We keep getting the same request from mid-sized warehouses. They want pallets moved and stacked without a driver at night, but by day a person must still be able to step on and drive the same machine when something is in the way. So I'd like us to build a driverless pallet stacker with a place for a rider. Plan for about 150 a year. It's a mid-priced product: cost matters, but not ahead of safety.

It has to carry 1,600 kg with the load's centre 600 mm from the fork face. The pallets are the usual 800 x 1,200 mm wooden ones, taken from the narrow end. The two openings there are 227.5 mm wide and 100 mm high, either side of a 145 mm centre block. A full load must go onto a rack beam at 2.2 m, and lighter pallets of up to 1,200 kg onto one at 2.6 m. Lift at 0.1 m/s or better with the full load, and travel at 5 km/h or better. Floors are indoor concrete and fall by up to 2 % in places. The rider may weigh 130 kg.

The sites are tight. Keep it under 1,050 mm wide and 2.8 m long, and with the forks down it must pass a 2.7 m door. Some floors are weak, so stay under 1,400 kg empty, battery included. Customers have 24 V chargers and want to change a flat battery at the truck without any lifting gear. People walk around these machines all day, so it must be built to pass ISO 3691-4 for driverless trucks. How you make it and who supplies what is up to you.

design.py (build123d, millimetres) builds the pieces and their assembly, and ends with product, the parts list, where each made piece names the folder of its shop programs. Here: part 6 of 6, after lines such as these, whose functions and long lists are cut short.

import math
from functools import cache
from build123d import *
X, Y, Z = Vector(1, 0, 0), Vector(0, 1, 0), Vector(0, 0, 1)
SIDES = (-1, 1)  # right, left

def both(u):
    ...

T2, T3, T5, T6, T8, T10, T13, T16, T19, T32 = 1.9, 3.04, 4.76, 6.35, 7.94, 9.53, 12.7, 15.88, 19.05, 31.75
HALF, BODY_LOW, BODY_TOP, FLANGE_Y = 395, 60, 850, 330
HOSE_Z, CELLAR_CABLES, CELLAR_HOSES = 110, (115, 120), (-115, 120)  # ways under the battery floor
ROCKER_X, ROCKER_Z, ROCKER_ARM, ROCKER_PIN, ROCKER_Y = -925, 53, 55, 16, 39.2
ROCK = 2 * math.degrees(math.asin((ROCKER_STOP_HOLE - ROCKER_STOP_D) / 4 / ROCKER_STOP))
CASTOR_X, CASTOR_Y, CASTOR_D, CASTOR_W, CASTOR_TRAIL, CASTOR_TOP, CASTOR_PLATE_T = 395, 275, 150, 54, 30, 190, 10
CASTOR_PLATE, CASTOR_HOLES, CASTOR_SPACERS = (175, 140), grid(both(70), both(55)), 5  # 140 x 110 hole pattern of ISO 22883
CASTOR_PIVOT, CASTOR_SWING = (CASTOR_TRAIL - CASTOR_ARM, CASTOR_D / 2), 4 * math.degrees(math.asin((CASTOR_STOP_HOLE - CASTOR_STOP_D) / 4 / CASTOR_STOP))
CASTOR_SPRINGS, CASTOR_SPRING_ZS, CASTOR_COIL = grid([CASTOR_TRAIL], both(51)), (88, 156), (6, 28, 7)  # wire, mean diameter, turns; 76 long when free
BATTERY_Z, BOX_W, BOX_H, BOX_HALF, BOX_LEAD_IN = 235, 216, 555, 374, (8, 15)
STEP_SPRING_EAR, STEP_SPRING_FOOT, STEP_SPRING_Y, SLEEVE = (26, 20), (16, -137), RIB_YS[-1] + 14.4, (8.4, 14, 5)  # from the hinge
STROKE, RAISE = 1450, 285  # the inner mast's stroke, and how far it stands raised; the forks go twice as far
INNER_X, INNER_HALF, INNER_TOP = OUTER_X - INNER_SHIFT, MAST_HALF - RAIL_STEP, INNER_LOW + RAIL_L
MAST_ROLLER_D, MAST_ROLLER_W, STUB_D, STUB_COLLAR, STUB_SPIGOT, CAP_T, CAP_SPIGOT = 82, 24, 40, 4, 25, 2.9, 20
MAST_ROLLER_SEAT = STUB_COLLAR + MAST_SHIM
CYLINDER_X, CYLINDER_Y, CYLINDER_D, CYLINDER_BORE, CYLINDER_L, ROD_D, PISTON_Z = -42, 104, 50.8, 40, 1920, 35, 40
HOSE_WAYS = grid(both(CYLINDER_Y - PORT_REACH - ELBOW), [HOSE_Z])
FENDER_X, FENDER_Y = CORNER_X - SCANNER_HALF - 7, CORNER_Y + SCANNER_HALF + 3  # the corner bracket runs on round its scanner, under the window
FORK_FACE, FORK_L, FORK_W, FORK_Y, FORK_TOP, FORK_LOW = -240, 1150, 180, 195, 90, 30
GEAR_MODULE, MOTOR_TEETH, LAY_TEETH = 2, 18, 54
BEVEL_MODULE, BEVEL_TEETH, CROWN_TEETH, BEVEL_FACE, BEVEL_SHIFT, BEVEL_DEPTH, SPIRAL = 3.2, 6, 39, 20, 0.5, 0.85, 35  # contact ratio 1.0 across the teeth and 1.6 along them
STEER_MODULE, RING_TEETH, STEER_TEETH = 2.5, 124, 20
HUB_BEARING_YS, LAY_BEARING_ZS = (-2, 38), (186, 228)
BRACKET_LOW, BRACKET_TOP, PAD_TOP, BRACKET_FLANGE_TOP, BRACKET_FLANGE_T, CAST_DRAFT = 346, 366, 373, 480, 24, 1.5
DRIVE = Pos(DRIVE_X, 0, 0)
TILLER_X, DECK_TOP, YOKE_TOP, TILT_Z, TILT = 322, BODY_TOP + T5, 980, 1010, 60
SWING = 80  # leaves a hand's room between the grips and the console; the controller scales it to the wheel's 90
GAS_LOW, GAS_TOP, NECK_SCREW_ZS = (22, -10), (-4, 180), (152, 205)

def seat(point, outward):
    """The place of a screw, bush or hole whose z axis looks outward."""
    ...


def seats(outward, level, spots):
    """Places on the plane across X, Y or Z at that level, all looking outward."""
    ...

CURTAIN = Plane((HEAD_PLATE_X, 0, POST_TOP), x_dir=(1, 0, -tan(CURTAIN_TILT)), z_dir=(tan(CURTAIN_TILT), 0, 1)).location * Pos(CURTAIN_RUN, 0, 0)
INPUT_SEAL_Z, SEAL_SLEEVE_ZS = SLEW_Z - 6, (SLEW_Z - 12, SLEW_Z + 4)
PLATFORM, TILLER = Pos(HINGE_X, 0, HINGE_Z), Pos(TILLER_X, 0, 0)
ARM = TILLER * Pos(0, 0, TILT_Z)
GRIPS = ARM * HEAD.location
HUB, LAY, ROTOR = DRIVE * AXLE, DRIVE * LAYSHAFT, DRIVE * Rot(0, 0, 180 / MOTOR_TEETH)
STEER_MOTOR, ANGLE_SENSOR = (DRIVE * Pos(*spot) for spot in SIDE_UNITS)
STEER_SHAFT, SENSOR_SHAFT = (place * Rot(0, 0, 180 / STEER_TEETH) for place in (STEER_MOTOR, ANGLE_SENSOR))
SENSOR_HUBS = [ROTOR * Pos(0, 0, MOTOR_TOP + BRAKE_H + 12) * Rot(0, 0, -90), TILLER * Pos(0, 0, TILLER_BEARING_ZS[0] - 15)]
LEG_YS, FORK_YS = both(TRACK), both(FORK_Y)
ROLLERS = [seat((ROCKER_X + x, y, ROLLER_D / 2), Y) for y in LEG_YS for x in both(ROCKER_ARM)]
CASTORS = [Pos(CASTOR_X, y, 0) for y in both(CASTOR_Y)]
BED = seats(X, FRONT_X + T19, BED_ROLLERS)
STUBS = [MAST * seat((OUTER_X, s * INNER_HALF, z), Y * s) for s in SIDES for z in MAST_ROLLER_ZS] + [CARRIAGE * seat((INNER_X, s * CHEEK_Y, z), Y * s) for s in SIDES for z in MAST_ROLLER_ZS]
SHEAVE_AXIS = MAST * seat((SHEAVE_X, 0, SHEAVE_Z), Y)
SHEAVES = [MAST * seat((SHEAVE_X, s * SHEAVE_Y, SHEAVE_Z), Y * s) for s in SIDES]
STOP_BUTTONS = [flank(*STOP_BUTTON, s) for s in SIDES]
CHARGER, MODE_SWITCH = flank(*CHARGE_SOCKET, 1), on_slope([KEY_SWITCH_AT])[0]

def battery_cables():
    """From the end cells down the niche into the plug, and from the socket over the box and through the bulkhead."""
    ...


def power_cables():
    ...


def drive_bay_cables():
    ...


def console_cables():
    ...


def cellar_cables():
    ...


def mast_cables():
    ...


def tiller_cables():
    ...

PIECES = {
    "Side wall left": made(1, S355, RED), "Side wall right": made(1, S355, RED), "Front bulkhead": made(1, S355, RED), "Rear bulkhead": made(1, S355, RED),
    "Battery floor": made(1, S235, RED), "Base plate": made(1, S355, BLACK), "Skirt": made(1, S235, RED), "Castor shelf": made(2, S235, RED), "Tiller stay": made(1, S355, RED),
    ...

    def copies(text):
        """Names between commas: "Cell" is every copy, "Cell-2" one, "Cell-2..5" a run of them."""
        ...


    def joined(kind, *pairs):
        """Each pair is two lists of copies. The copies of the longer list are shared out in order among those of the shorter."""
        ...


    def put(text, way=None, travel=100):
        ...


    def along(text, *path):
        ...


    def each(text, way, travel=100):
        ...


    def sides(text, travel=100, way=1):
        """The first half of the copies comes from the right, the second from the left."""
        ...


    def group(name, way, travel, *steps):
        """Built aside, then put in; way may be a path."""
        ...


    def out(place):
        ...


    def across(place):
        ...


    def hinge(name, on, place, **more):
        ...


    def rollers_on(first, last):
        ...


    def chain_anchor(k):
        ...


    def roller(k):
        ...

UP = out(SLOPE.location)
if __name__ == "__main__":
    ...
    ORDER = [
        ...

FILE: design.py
        put("Base plate", -Z, 60), put("Castor shelf", X, 220), put("Skirt", X, 20),
        *group("step", X, 20, put("Step beam"), *sides("Step cheek", 20), put("Towing eye", X, 20), put("Spring lug", -Z, 20)),
        put("Plate grommet-1..3, Hose grommet", X, 30), put("Cellar grommet", X, 25), put("Skirt grommet", X, 15), put("Lead grommet", X, 20),
        along("Bed axle, Bed roller", [0, 0, 40], [0, -800, 0]), put("Bed screw", -X, 260), put("Battery socket", -X, 10), put("Socket screw", -X, 60),
        # wheels
        *[step for k in (1, 2) for step in group(f"rocker {k}", Z, 100, put(f"Rocker plate-{2 * k - 1}"), *roller(2 * k - 1), *roller(2 * k), put(f"Rocker plate-{2 * k}", Y, 20))],
        *sides("Rocker pin", 140), put("Rocker set screw", Z, 30), *sides("Rocker stop", 30),
        *[step for k in (1, 2) for step in group(f"castor {k}", -Z, 210, put(f"Castor plate-{k}, Castor fork-{k}, Castor arm-{k}, Castor spring-{2 * k - 1}..{2 * k}, Castor wheel-{k}"), *each(f"Castor spacer-{CASTOR_SPACERS * (k - 1) + 1}..{CASTOR_SPACERS * k}", Z, 20))],
        put("Castor screw", -Z, 190),
        *group("power pack", X, 400, put("Power pack"), *each("Stud elbow-3..4", Y, 20), put("Hose end-3..4", -Z, 100), put("Pressure sensor", X, 20)), put("Pump screw", X, 30), put("Controller plate", X, 20), put("Plate screw", X, 25),
        # the drive unit
        *group(
            "drive unit", [[24, 0, 0], [0, 0, 250], [500, 0, 0]], 0, put("Gear case"), put("Hub circlip-1", -Y, 40), put("Hub circlip-2", Y, 90),
            put("Hub bearing inner-1, Hub bearing outer-1", -Y, 40), put("Hub seal", -Y, 20),
            put("Wheel shaft", -Y, 130), put("Hub spacer", Y, 100), put("Hub bearing inner-2, Hub bearing outer-2", Y, 90), put("Gear shim-3", Y, 60), put("Gear shim-1", Z, 120),
            *group("layshaft", Z, 150, put("Bevel pinion"), put("Layshaft bearing inner-1, Layshaft bearing outer-1", Z), put("Layshaft spacer", Z), put("Layshaft bearing inner-2, Layshaft bearing outer-2", Z, 60), put("Layshaft key", X, 20)),
            put("Gear shim-2", Z, 60), put("Layshaft circlip", Z, 60), put("Layshaft gear", Z, 60), put("End washer-1", Z, 20), put("End screw-1", Z, 30),
            *[along(name, [10 * s, 0, 0], [0, 60, 0]) for name, s in zip(copies("Crown key"), SIDES)], put("Crown wheel", Y, 60), put("Crown washer", Y, 20), put("Crown screw", Y, 30),
            *group("side cover", Y, 30, put("Side cover"), put("O-ring", -Y, 15), put("Sealing ring-1", Y, 10), put("Oil plug", Y, 20)), put("Side cover screw", Y, 30),
            put("Wheel rim, Wheel tyre", -Y, 80), put("Wheel screw", -Y, 30),
            put("Ring gear", Z, 20), put("Input seal", Z, 20), put("Lid screw", Z, 50), put("Steering stop-1", Z, 40),
            put("Slewing ring inner, Slewing ring outer", Z, 20), put("Inner race screw", Z, 50),
            put("Drive bracket", Z, 20), put("Outer race screw", Z, 50), put("Steering stop-2..3", Z, 60), put("Sealing ring-2", Z, 70), put("Breather plug", Z, 130),
            *group("motor", Z, 130, put("Motor stator, Motor rotor"), put("Seal sleeve", -Z, 70), put("Motor key", across(ROTOR), 20), put("Motor pinion", -Z, 30),
                   put("Pinion washer", -Z, 10), put("Pinion screw", -Z, 20), put("Key-1", across(ROTOR), 20), put("Brake magnet, Brake disc", Z), put("Brake screw", Z, 70),
                   put("Encoder case, Encoder hub", Z, 30), put("Encoder screw", Z, 40), put("Hub set screw-1", across(SENSOR_HUBS[0]), 30)), put("Motor screw", Z, 40),
            *group("steering motor", Z, 100, put("Steering motor case, Steering motor shaft"), put("Key-2", across(STEER_SHAFT), 20), put("Steering pinion", -Z, 30), put("End washer-2", -Z, 10), put("End screw-2", -Z, 20)),
            put("Steering motor screw", Z, 30),
            *group("angle sensor", Z, 80, put("Angle sensor case, Angle sensor shaft"), put("Sensor key", across(SENSOR_SHAFT), 10), put("Sensor gear", -Z, 30),
                   put("Sensor gear screw", across(SENSOR_SHAFT * Rot(0, 0, 90)), 12)), put("Angle sensor screw", Z, 30)),
        put("Bracket screw", X, 35), put("Traction controller, Steering controller, Pump controller, Fuse block, Contactor, Branch fuse block", X, 10),
        along("Converter", [10, 0, 0], [0, 0, 300]), put("Controller screw, Converter screw", X, 20),
        # the mast
        put("Low switch", -X, 50), put("Switch nut-3", -X, 20), put("Height sensor", Z, 10), put("Height sensor screw", Z, 20),
        *group("outer mast", -X, 20, put("Outer rail-1"), put("Bolted tie, Screen tie, Anchor tie, Top tie", X, 20), put("Outer rail-2", -X, 20), put("Sensor post", X, 20), put("Sensor plate", Z, 20)),
        put("Mast screw", -X, 30),
        *group(
            "inner mast", Z, 2200, put("Inner rail right"), put("Roller stub-1..2", -Y, 20), put("Inner tie", Y, 20), put("Inner rail left", Y, 20), put("Roller stub-3..4", Y, 20),
            put("Crosshead", Z, 20), put("Sheave lug", Z, 20), *rollers_on(1, 4),
            *group("cylinders", -X, 200, put("Anchor shelf"), put("Shelf lug", -Z, 20), put("Cylinder barrel-1, Cylinder rod-1", -Z, 600), put("Cylinder barrel-2, Cylinder rod-2", -Z, 600), *chain_anchor(1), *chain_anchor(2),
                   *sides("Stud elbow-1..2", 20, -1)),
            put("Rod screw", Z, 50),
            *group("carriage", -Z, 1000, put("Carriage plate"),  # the heels are welded on both faces before cheeks and bar close them in
                   *[step for k in (1, 2) for step in group(f"fork {k}", -X, 130, put(f"Fork top-{k}"), put(f"Fork flat left-{k}, Fork flat right-{k}", -Z, 80), put(f"Fork conduit-{k}", -Z, 60))],
                   put("Carriage cheek-1", X, 90), put("Carriage bar", X, 20), put("Carriage cheek-2", X, 90), put("Carriage post", X, 30),
                   *sides("Roller stub-5..8", 20), *rollers_on(5, 8), *chain_anchor(3), *chain_anchor(4),
                   put("Plate grommet-4..5", Z, 30), put("Tip sensor", -Z, 20), put("Tip screw", Z, 20), put("Pallet switch", X, 35), put("Pallet switch nut", X, 35), put("Junction box", Z, 10), put("Junction screw", Z, 20), put("Eye bolt", Z, 20)),
            *group("sheaves", Z, 80, put("Pulley sleeve"), put("Cable pulley", Y, 80),
                   *[step for k, s in zip((1, 2), SIDES) for step in group(f"sheave {k}", Y * s, 10, put(f"Sheave-{k}"), put(f"Sheave bearing inner-{k}, Sheave bearing outer-{k}", Y * s, 40), put(f"Bearing circlip-{k}", Y * s, 15))], *sides("Sheave spacer", 10)),
            put("Sheave pin", Y, 190), *sides("Sheave circlip", 15)),
        # chains and carriage cable are laid over their wheels before the keeper; the hoses are drawn in under the battery floor
        put("Shelf screw", X, 35), put("Cylinder screw", -Z, 55), put("Cable clamp", -X, 120), put("Clamp screw", -X, 45),
        {**put("Cable spring"), "in_place": "opened"}, {**put("Cable grip"), "in_place": "threaded"}, put("Chain keeper", Z, 40), put("Keeper screw", Z, 20),
        *[along(name, [150, 0, 0], [0, CELLAR_HOSES[0] - y, CELLAR_HOSES[1] - z], [160, 0, 0], [0, 0, -200]) for name, (y, z) in zip(copies("Hose end-1..2"), HOSE_WAYS)],
        *[step for k, s in zip((1, 2), SIDES) for step in group(f"scanner {k}", -X, 100, put(f"Corner bracket-{k}"), put(f"Safety scanner-{k}", Z, 80), put(f"Scanner screw-{2 * k - 1}..{2 * k}", Y * -s, 15))],
        put("Scanner bracket screw-1..4", -X, 20), put("Navigation laser", Z, 10), put("Laser screw", -Z, 15), put("Safety scanner-3", out(CURTAIN), 10), put("Scanner screw-5..6", -out(CURTAIN), 15),
        # deck, console and tiller
        *group("deck", Z, 120, put("Deck"), put("Swing stop", Z, 10), put("Standoff", -Z, 20), put("Deck grommet", Z, 15),
               *group("tiller housing", -Z, 20, put("Tiller housing"), put("Tiller bearing inner-1, Tiller bearing outer-1", -Z, 20), put("Tiller bearing inner-2, Tiller bearing outer-2", Z, 20)), put("Housing screw", Z, 30), put("Friction felt", Z, 20)),
        put("Deck screw", Z, 20),
        *group("console", [[0, 0, 78], [520, 0, 0]], 0, put("Console"), put("Display, Keypad, Terminal, Console grommet", UP, 10), put("Mode switch", UP, 50), put("Panel screw", -UP, 12), put("Panel nut-3", -UP, 45),
               *[step for k, place in zip((1, 2), STOP_BUTTONS) for step in (put(f"Stop collar-{k}, Stop button-{k}", out(place), 55), put(f"Panel nut-{k}", -out(place), 50))],
               put("Charging socket", out(CHARGER), 55), put("Socket nut", -out(CHARGER), 50), put("Hatch well nut", UP, 20)),
        put("Console screw-1..2", out(STOP_BUTTONS[0]), 12), put("Console screw-3..4", out(STOP_BUTTONS[1]), 12),
        put("Navigation computer, Safety controller, IO board", Z, 300), put("Unit screw, Board screw", Z, 300),
        *group("hatch", UP, 10, put("Hatch lid"), put("Hatch handle", UP, 10), put("Handle screw", -UP, 15)), put("Hatch screw", UP, 25),
        *group(
            "tiller", Z, 310, put("Tiller post"), put("Swing collar", -X, 40), put("Yoke lug-1", Z, 10), put("Yoke lug-2", Z, 10), *sides("Tiller bush", 15),
            put("Tilt switch", Z, 10), put("Tilt switch screw", Z, 20), put("Gas spring", Z, 40), put("Spring pin-1", Y, 35),
            *group("arm", out(ARM * Rot(0, -3, 0)), 220, put("Tiller arm"), put("Tiller neck", Z, 20), *sides("Arm cheek", 10)),
            put("Tiller pivot", -Y, 65), put("Pivot ring", Y, 25), put("Tiller nut", Y, 20), put("Spring pin-2", Y, 35),
            *group("right shell", -Y, 40, put("Head shell right"), put("Throttle-1", -Y, 20), put("Throttle nut-1", Y, 45), put("Tiller board", Y, 40), put("Head screw", Y, 45), put("Lift keypad, Belly button", Y, 40)),
            *group("left shell", Y, 40, put("Head shell left"), put("Throttle-2", Y, 20), put("Throttle nut-2", -Y, 45)), *sides("Neck screw", 20), put("Grip bar", Y, 130), *sides("Grip", 35), put("Grip pin", out(GRIPS), 30)),
        put("Tiller circlip", -Z, 30), along("Swing sensor case, Swing sensor hub", [0, 0, -26], [400, 0, 0]), put("Swing sensor screw", -Z, 35), put("Hub set screw-2", X, 30),
        # screen, cover, platform and guard
        put("Mast screen", X, 10), put("Sign plate, Radio", X, 10),
        *group("tower", X, 60, put("Tower bracket"), put("Tower base, Tower lamp, Tower sounder, Tower spot", Z, 10), put("Tower screw", -Z, 15)), put("Screen washer", X, 10), put("Screen screw", X, 20),
        *group("cover", [[0, 0, 40], [400, 0, 0]], 0, put("Drive cover"), *sides("Lower well nut", 20), *sides("Upper well nut", 20)), *sides("Cover screw", 30), *sides("Vent plug", 15),
        *sides("Platform bush", 15, -1),
        *group("platform", Z, 120, put("Platform shaft"), put("Tread rib-2", Y, 240), put("Tread rib-1", -Y, 130), put("Tread rib-3", Y, 130), put("Tread", -X, 10), put("Tread rim", X, 40), put("Tread brace", X, 40), put("Tread mat", -X, 10)),
        *sides("Platform pivot", 35), *sides("Spacer sleeve", 10), *sides("Platform spring", 10), *sides("Spring screw", 35), put("Platform switch", Y, 20), put("Switch nut-1..2", Y, 35),
        put("Scanner bracket", X, 10), put("Scanner bracket screw-5..6", X, 20), put("Safety scanner-4", X, 80), put("Scanner screw-7..8", -Y, 15), *group("guard", X, 900, put("Guard"), put("Contact edge", X, 20), put("Edge screw", -X, 15)), *sides("Guard screw", 20),
        # the battery rolls in from the right, up to its stop, and is plugged in from the left
        *group("battery", -Y, 800, put("Battery bottom"), put("Battery wall, Battery rear wall", Z, 20), put("Battery side panel", -Y, 20), put("Battery end plate", Y, 20),
               *each("Cell", Z, 560), *each("Packing board", Z, 560), put("Cell link, Battery lug", Z, 60), put("Pole screw", Z, 60)),
        put("Battery lock screw", -X, 40), along("Battery plug", [0, 0, -35], [0, 150, 0]),
    ]

    MOVING = {
        "steering unit": "Gear case, Hub circlip, Hub bearing outer, Hub seal, Side cover, O-ring, Side cover screw, Oil plug, Breather plug, Sealing ring, Layshaft bearing outer, Gear shim-1..2, Layshaft circlip, Ring gear, Lid screw, "
                         "Steering stop-1, Slewing ring inner, Inner race screw, Input seal",
        "drive wheel": "Wheel shaft, Hub bearing inner, Hub spacer, Gear shim-3, Crown key, Crown wheel, Crown washer, Crown screw, Wheel rim, Wheel tyre, Wheel screw",
        "layshaft": "Bevel pinion, Layshaft bearing inner, Layshaft spacer, Layshaft key, Layshaft gear, End washer-1, End screw-1",
        "traction rotor": "Motor rotor, Seal sleeve, Motor key, Motor pinion, Pinion washer, Pinion screw, Key-1, Brake disc, Encoder hub, Hub set screw-1",
        "steering pinion": "Steering motor shaft, Key-2, Steering pinion, End washer-2, End screw-2",
        "sensor gear": "Angle sensor shaft, Sensor key, Sensor gear, Sensor gear screw",
        "inner mast": "Inner rail right, Inner rail left, Inner tie, Crosshead, Sheave lug, Roller stub-1..4, Mast shim-1..4, Mast roller inner-1..4, Thrust cap-1..4, Cylinder rod, Rod screw, "
                      "Sheave pin, Sheave bearing inner, Sheave spacer, Sheave circlip, Pulley sleeve, Chain keeper, Keeper screw",
        "carriage": "Carriage plate, Carriage post, Carriage cheek, Carriage bar, Fork top, Fork flat left, Fork flat right, Roller stub-5..8, Mast shim-5..8, Mast roller inner-5..8, Thrust cap-5..8, "
                    "Chain anchor-3..4, Anchor nut-5..8, Tip sensor, Tip screw, Pallet switch, Pallet switch nut, Junction box, Junction screw, Plate grommet-4..5, Fork conduit, Eye bolt, Cable spring, Cable grip",
        "cable pulley": "Cable pulley",
        "tiller post": "Tiller post, Tiller bearing inner, Tiller circlip, Swing collar, Swing sensor hub, Hub set screw-2, Yoke lug, Tiller bush, Tilt switch, Tilt switch screw, Gas spring, Spring pin-1",
        "tiller": "Tiller arm, Tiller neck, Arm cheek, Tiller pivot, Pivot ring, Tiller nut, Spring pin-2, Head shell right, Head shell left, Neck screw, Tiller board, Head screw, Grip bar, Grip, Grip pin, Lift keypad, Throttle, Throttle nut, Belly button",
        "platform": "Tread, Tread mat, Tread rim, Tread rib, Tread brace, Platform shaft, Platform pivot, Spring screw-2, Spring screw-4, Spacer sleeve-2, Spacer sleeve-4",
        **{f"mast roller {k}": f"Mast roller-{k}" for k in range(1, 9)},
        **{f"sheave {k}": f"Sheave-{k}, Sheave bearing outer-{k}, Bearing circlip-{k}" for k in (1, 2)},
        **{f"rocker {k}": f"Rocker plate-{2 * k - 1}..{2 * k}, Roller axle-{2 * k - 1}..{2 * k}, Roller bearing inner-{4 * k - 3}..{4 * k}, Roller shim-{4 * k - 3}..{4 * k}" for k in (1, 2)},
        **{f"load roller {k}": f"Load roller-{k}, Roller bearing outer-{2 * k - 1}..{2 * k}" for k in range(1, 5)},
        **{f"bed roller {k}": f"Bed roller-{k}" for k in range(1, 7)},
        **{f"castor {k}": f"Castor fork-{k}, Castor spring-{2 * k - 1}..{2 * k}" for k in (1, 2)},
        **{f"castor arm {k}": f"Castor arm-{k}" for k in (1, 2)},
        **{f"castor wheel {k}": f"Castor wheel-{k}" for k in (1, 2)},
    }
    LIFT = [-RAISE, STROKE - RAISE]
    on_arm = lambda x, z: list((ARM * Pos(x, 0, z)).position)
    on_step = lambda spot, y: list((PLATFORM * Pos(spot[0], y, spot[1])).position)
    castor_seats = [(k, [list((place * Pos(*spot, z)).position) for z in CASTOR_SPRING_ZS]) for k, place in enumerate(CASTORS, 1) for spot in CASTOR_SPRINGS]

    product = {
        "name": "Driverless platform stacker, 1600 kg",
        "yearly": 150,
        "pieces": {name: entry if "bought" in entry else {"folder": name.lower().replace(" ", "_"), **entry} for name, (_, entry) in PIECES.items()},
        "bodies": {"chassis": copies("Rear bulkhead"), **{body: copies(text) for body, text in MOVING.items()}},
        # Every screw in the drive unit, mast, carriage, tiller, platform and guard goes in with medium thread locker.
        "joins": [
            *joined(  # MAG fillet welds, with legs of 8 at the forks' heels; butt welds, dressed flush, join the skirt to the side walls, and the forks' tops and the carriage posts to the heels
                "weld", ("Battery floor", "Front bulkhead, Rear bulkhead"), ("Battery stop", "Front bulkhead, Rear bulkhead"), ("Side wall left", "Front bulkhead, Rear bulkhead, Skirt, Castor shelf-2"),
                ("Side wall right", "Front bulkhead, Rear bulkhead, Skirt, Castor shelf-1"), ("Castor shelf", "Rear bulkhead"), ("Leg cheek", "Leg bar"), ("Leg cheek", "Leg nose"),
                ("Leg bar", "Front bulkhead"), ("Leg bar", "Rear bulkhead"), ("Base plate", "Leg cheek-2..3, Front bulkhead"), ("Step cheek", "Skirt"), ("Step beam", "Step cheek, Towing eye, Spring lug"), ("Tiller stay", "Rear bulkhead"),
                ("Battery bottom", "Battery wall, Battery rear wall, Battery side panel, Battery end plate"), ("Battery wall", "Battery side panel, Battery end plate"), ("Battery rear wall", "Battery side panel, Battery end plate"),
                ("Tread rib", "Platform shaft"), ("Tread", "Tread rib, Tread rim, Tread brace"),
                ("Outer rail-1", "Bolted tie, Screen tie, Anchor tie, Top tie"), ("Outer rail-2", "Bolted tie, Screen tie, Anchor tie, Top tie"), ("Sensor post", "Top tie, Sensor plate"), ("Shelf lug", "Anchor shelf"),
                ("Inner rail right", "Inner tie, Crosshead, Roller stub-1..2"), ("Inner rail left", "Inner tie, Crosshead, Roller stub-3..4"), ("Sheave lug", "Crosshead"),
                ("Carriage plate", "Carriage post, Carriage cheek, Carriage bar, Fork top, Fork flat left, Fork flat right"), ("Carriage bar", "Carriage cheek"), ("Roller stub-5..8", "Carriage cheek"),
                ("Fork top", "Fork flat left"), ("Fork top", "Fork flat right"), ("Fork top", "Carriage cheek"), ("Fork top", "Fork conduit"), ("Carriage post-1", "Fork flat right-1"), ("Carriage post-2", "Fork flat left-2"),
                ("Tiller post", "Yoke lug, Swing collar"), ("Swing stop", "Deck"), ("Tiller arm", "Arm cheek, Tiller neck")),
            *joined(
                "press", ("Roller bearing outer", "Load roller"), ("Roller bearing inner", "Roller axle"), ("Roller axle", "Rocker plate-1, Rocker plate-3"), ("Roller axle", "Rocker plate-2, Rocker plate-4"),
                ("Rocker stop", "Leg cheek-1, Leg cheek-4"), ("Platform bush", "Step cheek"), ("Mast roller inner", "Roller stub"), ("Thrust cap", "Roller stub"), ("Sheave bearing outer", "Sheave"),
                ("Gear case", "Hub bearing outer, Hub seal, Layshaft bearing outer"), ("Wheel shaft", "Hub bearing inner, Crown key"), ("Bevel pinion", "Layshaft bearing inner, Layshaft key"),
                ("Ring gear", "Steering stop-1, Input seal"), ("Drive bracket", "Steering stop-2..3"), ("Motor rotor", "Seal sleeve, Motor key, Key-1, Brake disc"),
                ("Key-2", "Steering motor shaft"), ("Sensor key", "Angle sensor shaft"), ("Tiller bearing outer", "Tiller housing"), ("Tiller bush", "Yoke lug"),
                ("Spring pin-1", "Yoke lug"), ("Spring pin-2", "Tiller arm"), ("Grip pin", "Grip"), ("Grip pin-1, Grip pin-4", "Grip bar-2"), ("Grip pin-2..3", "Grip bar-1"), ("Standoff", "Deck"),
                ("Battery plug", "Battery socket")),  # its sprung contacts grip it
            *joined("snap", ("Gear case", "Hub circlip, Layshaft circlip"), ("Sheave circlip", "Sheave pin"), ("Bearing circlip", "Sheave"), ("Tiller circlip", "Tiller post"), ("Deck grommet", "Deck"), ("Console grommet", "Console"), ("Drive cover", "Lower well nut, Upper well nut"),
                    ("Vent plug", "Side wall right, Side wall left"), ("Hatch well nut", "Console"), ("Plate grommet-1..3, Hose grommet", "Front bulkhead"), ("Plate grommet-4..5", "Carriage bar"),
                    ("Cellar grommet, Lead grommet", "Rear bulkhead"), ("Skirt grommet", "Skirt")),
            *joined("glue", ("Tread mat", "Tread"), ("Friction felt", "Deck")),
            *joined("linked", ("Cable spring", "Eye bolt, Cable grip")),
            *joined("rests", ("Cell, Packing board", "Battery bottom")),
        ],
        "joints": [
            hinge("steering", "chassis", DRIVE, moves="steering unit", range=[-90, 90]),
            hinge("traction", "steering unit", HUB, moves="drive wheel"),
            hinge("layshaft", "steering unit", LAY * Pos(0, 0, LAY_BEARING_ZS[1])),
            hinge("traction rotor", "steering unit", DRIVE * Pos(0, 0, INPUT_SEAL_Z)),
            hinge("steering pinion", "chassis", STEER_MOTOR * Pos(0, 0, PAD_TOP)),
            hinge("sensor gear", "chassis", ANGLE_SENSOR * Pos(0, 0, PAD_TOP)),
            {"name": "lift", "type": "slide", "on": "chassis", "moves": "inner mast", "at": [CYLINDER_X, 0, 1000], "axis": [0, 0, 1], "range": LIFT},
            {"name": "carriage", "type": "slide", "on": "inner mast", "moves": "carriage", "at": [INNER_X, 0, 1000], "axis": [0, 0, 1], "range": LIFT},
            *[hinge(f"mast roller {k}", "inner mast" if k < 5 else "carriage", place * Pos(0, 0, MAST_ROLLER_SEAT + MAST_ROLLER_W / 2)) for k, place in enumerate(STUBS, 1)],
            *[hinge(f"sheave {k}", "inner mast", place) for k, place in enumerate(SHEAVES, 1)],
            hinge("cable pulley", "inner mast", SHEAVE_AXIS),
            hinge("tiller swing", "chassis", TILLER * Pos(0, 0, BODY_TOP), moves="tiller post", range=[-SWING, SWING], holds_by=["Friction felt-1", "Tiller post-1"]),
            hinge("tiller tilt", "tiller post", ARM * seat((0, 0, 0), Y), moves="tiller", range=[0, TILT]),
            hinge("platform", "chassis", PLATFORM * seat((0, 0, 0), Y), range=[0, 90]),
            *[hinge(f"rocker {k}", "chassis", seat((ROCKER_X, y, ROCKER_Z), Y), range=[-ROCK, ROCK], holds_by="load") for k, y in enumerate(LEG_YS, 1)],
            *[hinge(f"load roller {k}", f"rocker {(k + 1) // 2}", place) for k, place in enumerate(ROLLERS, 1)],
            *[hinge(f"castor {k}", "chassis", place * Pos(0, 0, CASTOR_TOP - 15)) for k, place in enumerate(CASTORS, 1)],
            *[hinge(f"castor arm {k}", f"castor {k}", place * seats(Y, 0, [CASTOR_PIVOT])[0], range=[-CASTOR_SWING, 0]) for k, place in enumerate(CASTORS, 1)],
            *[hinge(f"castor wheel {k}", f"castor arm {k}", place * seat((CASTOR_TRAIL, 0, CASTOR_D / 2), Y)) for k, place in enumerate(CASTORS, 1)],
            *[hinge(f"bed roller {k}", "chassis", place * Pos(0, 0, BOX_W / 2)) for k, place in enumerate(BED, 1)],
        ],
        "stops": [
            *[{"joint": "lift", "at": end, "between": ["Cylinder rod-1", "Cylinder barrel-1"]} for end in LIFT],
            *[{"joint": "tiller swing", "at": end, "between": ["Swing collar-1", "Swing stop-1"]} for end in both(SWING)],
            *[{"joint": "tiller tilt", "at": end, "between": ["Arm cheek-1", "Tiller post-1"]} for end in (0, TILT)],
            *[{"joint": "platform", "at": end, "between": ["Tread rib-2", "Step beam-1"]} for end in (0, 90)],
            *[{"joint": f"rocker {k}", "at": end, "between": [f"Rocker plate-{3 * k - 2}", f"Rocker stop-{k}"]} for k in (1, 2) for end in both(ROCK)],
            *[{"joint": f"castor arm {k}", "at": end, "between": [f"Castor arm-{k}", f"Castor fork-{k}"]} for k in (1, 2) for end in (-CASTOR_SWING, 0)],
        ],
        "couples": [
            {"follows": "layshaft", "drive": "traction", "ratio": -CROWN_TEETH / BEVEL_TEETH, "between": ["Bevel pinion-1", "Crown wheel-1"]},
            {"follows": "traction rotor", "drive": "layshaft", "ratio": -LAY_TEETH / MOTOR_TEETH, "between": ["Motor pinion-1", "Layshaft gear-1"]},
            {"follows": "steering pinion", "drive": "steering", "ratio": -RING_TEETH / STEER_TEETH, "between": ["Steering pinion-1", "Ring gear-1"]},
            {"follows": "sensor gear", "drive": "steering", "ratio": -RING_TEETH / STEER_TEETH, "between": ["Sensor gear-1", "Ring gear-1"]},
            {"follows": "carriage", "drive": "lift", "ratio": 1, "cable": True},  # the two leaf chains
        ],
        "springs": [
            # 15.0 N m against 11.7 of weight with the tiller right down, and more to spare as it rises: let go, it comes upright and the truck brakes
            {"copy": "Gas spring-1", "from": ["tiller post", on_arm(*GAS_LOW)], "to": ["tiller", on_arm(*GAS_TOP)]},
            # 16.8 N m against 12.5 of weight: the platform folds itself as soon as the rider steps off, so that "down" means that someone stands on it
            *[{"copy": f"Platform spring-{k}", "from": ["chassis", on_step(STEP_SPRING_FOOT, y)], "to": ["platform", on_step(STEP_SPRING_EAR, y)]} for k, y in enumerate(both(STEP_SPRING_Y), 1)],
            *[{"copy": f"Castor spring-{n}", "from": [f"castor {k}", top], "to": [f"castor arm {k}", low]} for n, (k, (low, top)) in enumerate(castor_seats, 1)],
        ],
        "drives": [
            {"joint": "traction", "by": ["Motor stator-1", "Motor rotor-1"], "rated": 95, "peak": 280, "speed": 830, "brake": True, "with": "steering"},  # 5.3 N m x 19.5 x 0.92; 6 km/h
            {"joint": "steering", "by": ["Steering motor case-1", "Steering motor shaft-1"], "rated": 200, "peak": 400, "speed": 70},  # 1.27 N m x 40 x 0.7 x 6.2 x 0.92
            {"joint": "lift", "by": ["Cylinder barrel-1", "Cylinder rod-1"], "rated": 40200, "peak": 43900, "speed": 62, "brake": True},  # both 40 bores at 160 and 175 bar, named by one; the brake is the check valve
        ],
        "tools": [{"on": "Fork top-1", "at": [FORK_FACE - 600, 0, FORK_TOP + 2 * RAISE], "payload_kg": 1600}],
        "rolls": {"along": [1, 0, 0], "driven_by": "traction",
                  "wheels": [["traction", "Wheel tyre-1"], *[[f"load roller {k}", f"Load roller-{k}"] for k in range(1, 5)], *[[f"castor wheel {k}", f"Castor wheel-{k}"] for k in (1, 2)]]},
        "carries": [{"on": copies("Fork top"), "newtons": 15700}],

        # Rails   battery       24 V 213 Ah: 320 A connector, 50 mm2, fuse block; the charging socket has its own 50 A fuse and 10 mm2
        #         drive bus     24 V, 291 A at most, behind the 300 A fuse and two 350 A contactors in series; traction is held to 90 A while the pump runs
        #         branches      each from its own fuse and back to the minus stud: traction 160 A and pump 200 A on 35 mm2, steering 40 A on 6 mm2
        #         key           24 V 9 A behind the 15 A fuse and the mode switch, dead at "off": the converter, and the three controllers' key and precharge inputs
        #         control       24 V 8 A from the converter: computer, safety controller, IO board
        #         logic         3.3 V 0.1 A, made on the IO board and on the tiller board
        # Traction controller   motor (three phases, 25 mm2, 90 A, 220 A peak), brake (1.3 A), encoder, thermistor
        # Steering controller   motor (6 mm2, 22 A, 45 A peak), its encoder, the absolute angle sensor
        # Pump controller       pump motor (35 mm2, 170 A) and lowering valve (1 A), which shuts without current
        # Safety controller     reads on two channels each: two stop buttons, mode switch, four scanners (the nose one passes on the contact edge), belly button, tilt switch, swing sensor, both platform switches,
        #                       the wheel's speed and angle, the lift height and the lift pressure; also the steering motor's encoder, against which it checks the angle,
        #                       the charger's pilot and the contactors' mirror contacts. It limits speed by height and angle, to 0.3 m/s above
        #                       300 of lift and to 0.15 m/s, at the swinging nose too, over the first 1.5 m of a driverless start toward the guard, bars travel while charging or with the
        #                       platform half way, and cuts both contactor coils (0.5 A each) and the feeds of brake and valve
        #   by lift pressure    the pump stops over the load chart: 1600 kg (141 bar at rest) up to 2500 of lift, falling to 1400 kg at 2900, which holds the tipping slope
        #                       near 6 %. Empty forks hang at 16 bar and landed ones at 6: under 9 the lowering valve shuts, before the chains go slack
        # Computer              display, keypad, terminal, navigation laser, radio; CAN to the IO board, and on to the three controllers
        # IO board              signal tower (0.4 A), bottom switch, carriage cable (tip sensors, pallet switches) behind its own 0.5 A fuse
        # Tiller board          throttles, each pulled under its valid 0.3 to 3.0 V if its lead opens, and lift keys; 24 V and CAN through the hollow post
        "cables": [*battery_cables(), *power_cables(), *drive_bay_cables(), *console_cables(), *cellar_cables(), *mast_cables(), *tiller_cables()],
        "order": ORDER,
        "show": [
            {"move": {"traction": -400}, "seconds": 1.2}, {"move": {"lift": 500}, "seconds": 1.6}, {"move": {"traction": 0, "lift": -RAISE}, "seconds": 1.6},
            {"move": {"steering": 70, "tiller swing": 45, "tiller tilt": 50, "platform": 90}, "seconds": 1.2},
            {"move": {"steering": 0, "tiller swing": 0, "tiller tilt": 0, "platform": 0, "lift": 0}, "seconds": 1.2},
        ],
        "spec": {"size": [None, round(2 * (FENDER_Y + T5)), None], "grams": 1240000, "volts": 24},  # the width is over the corner scanners; the guard is 800
    }
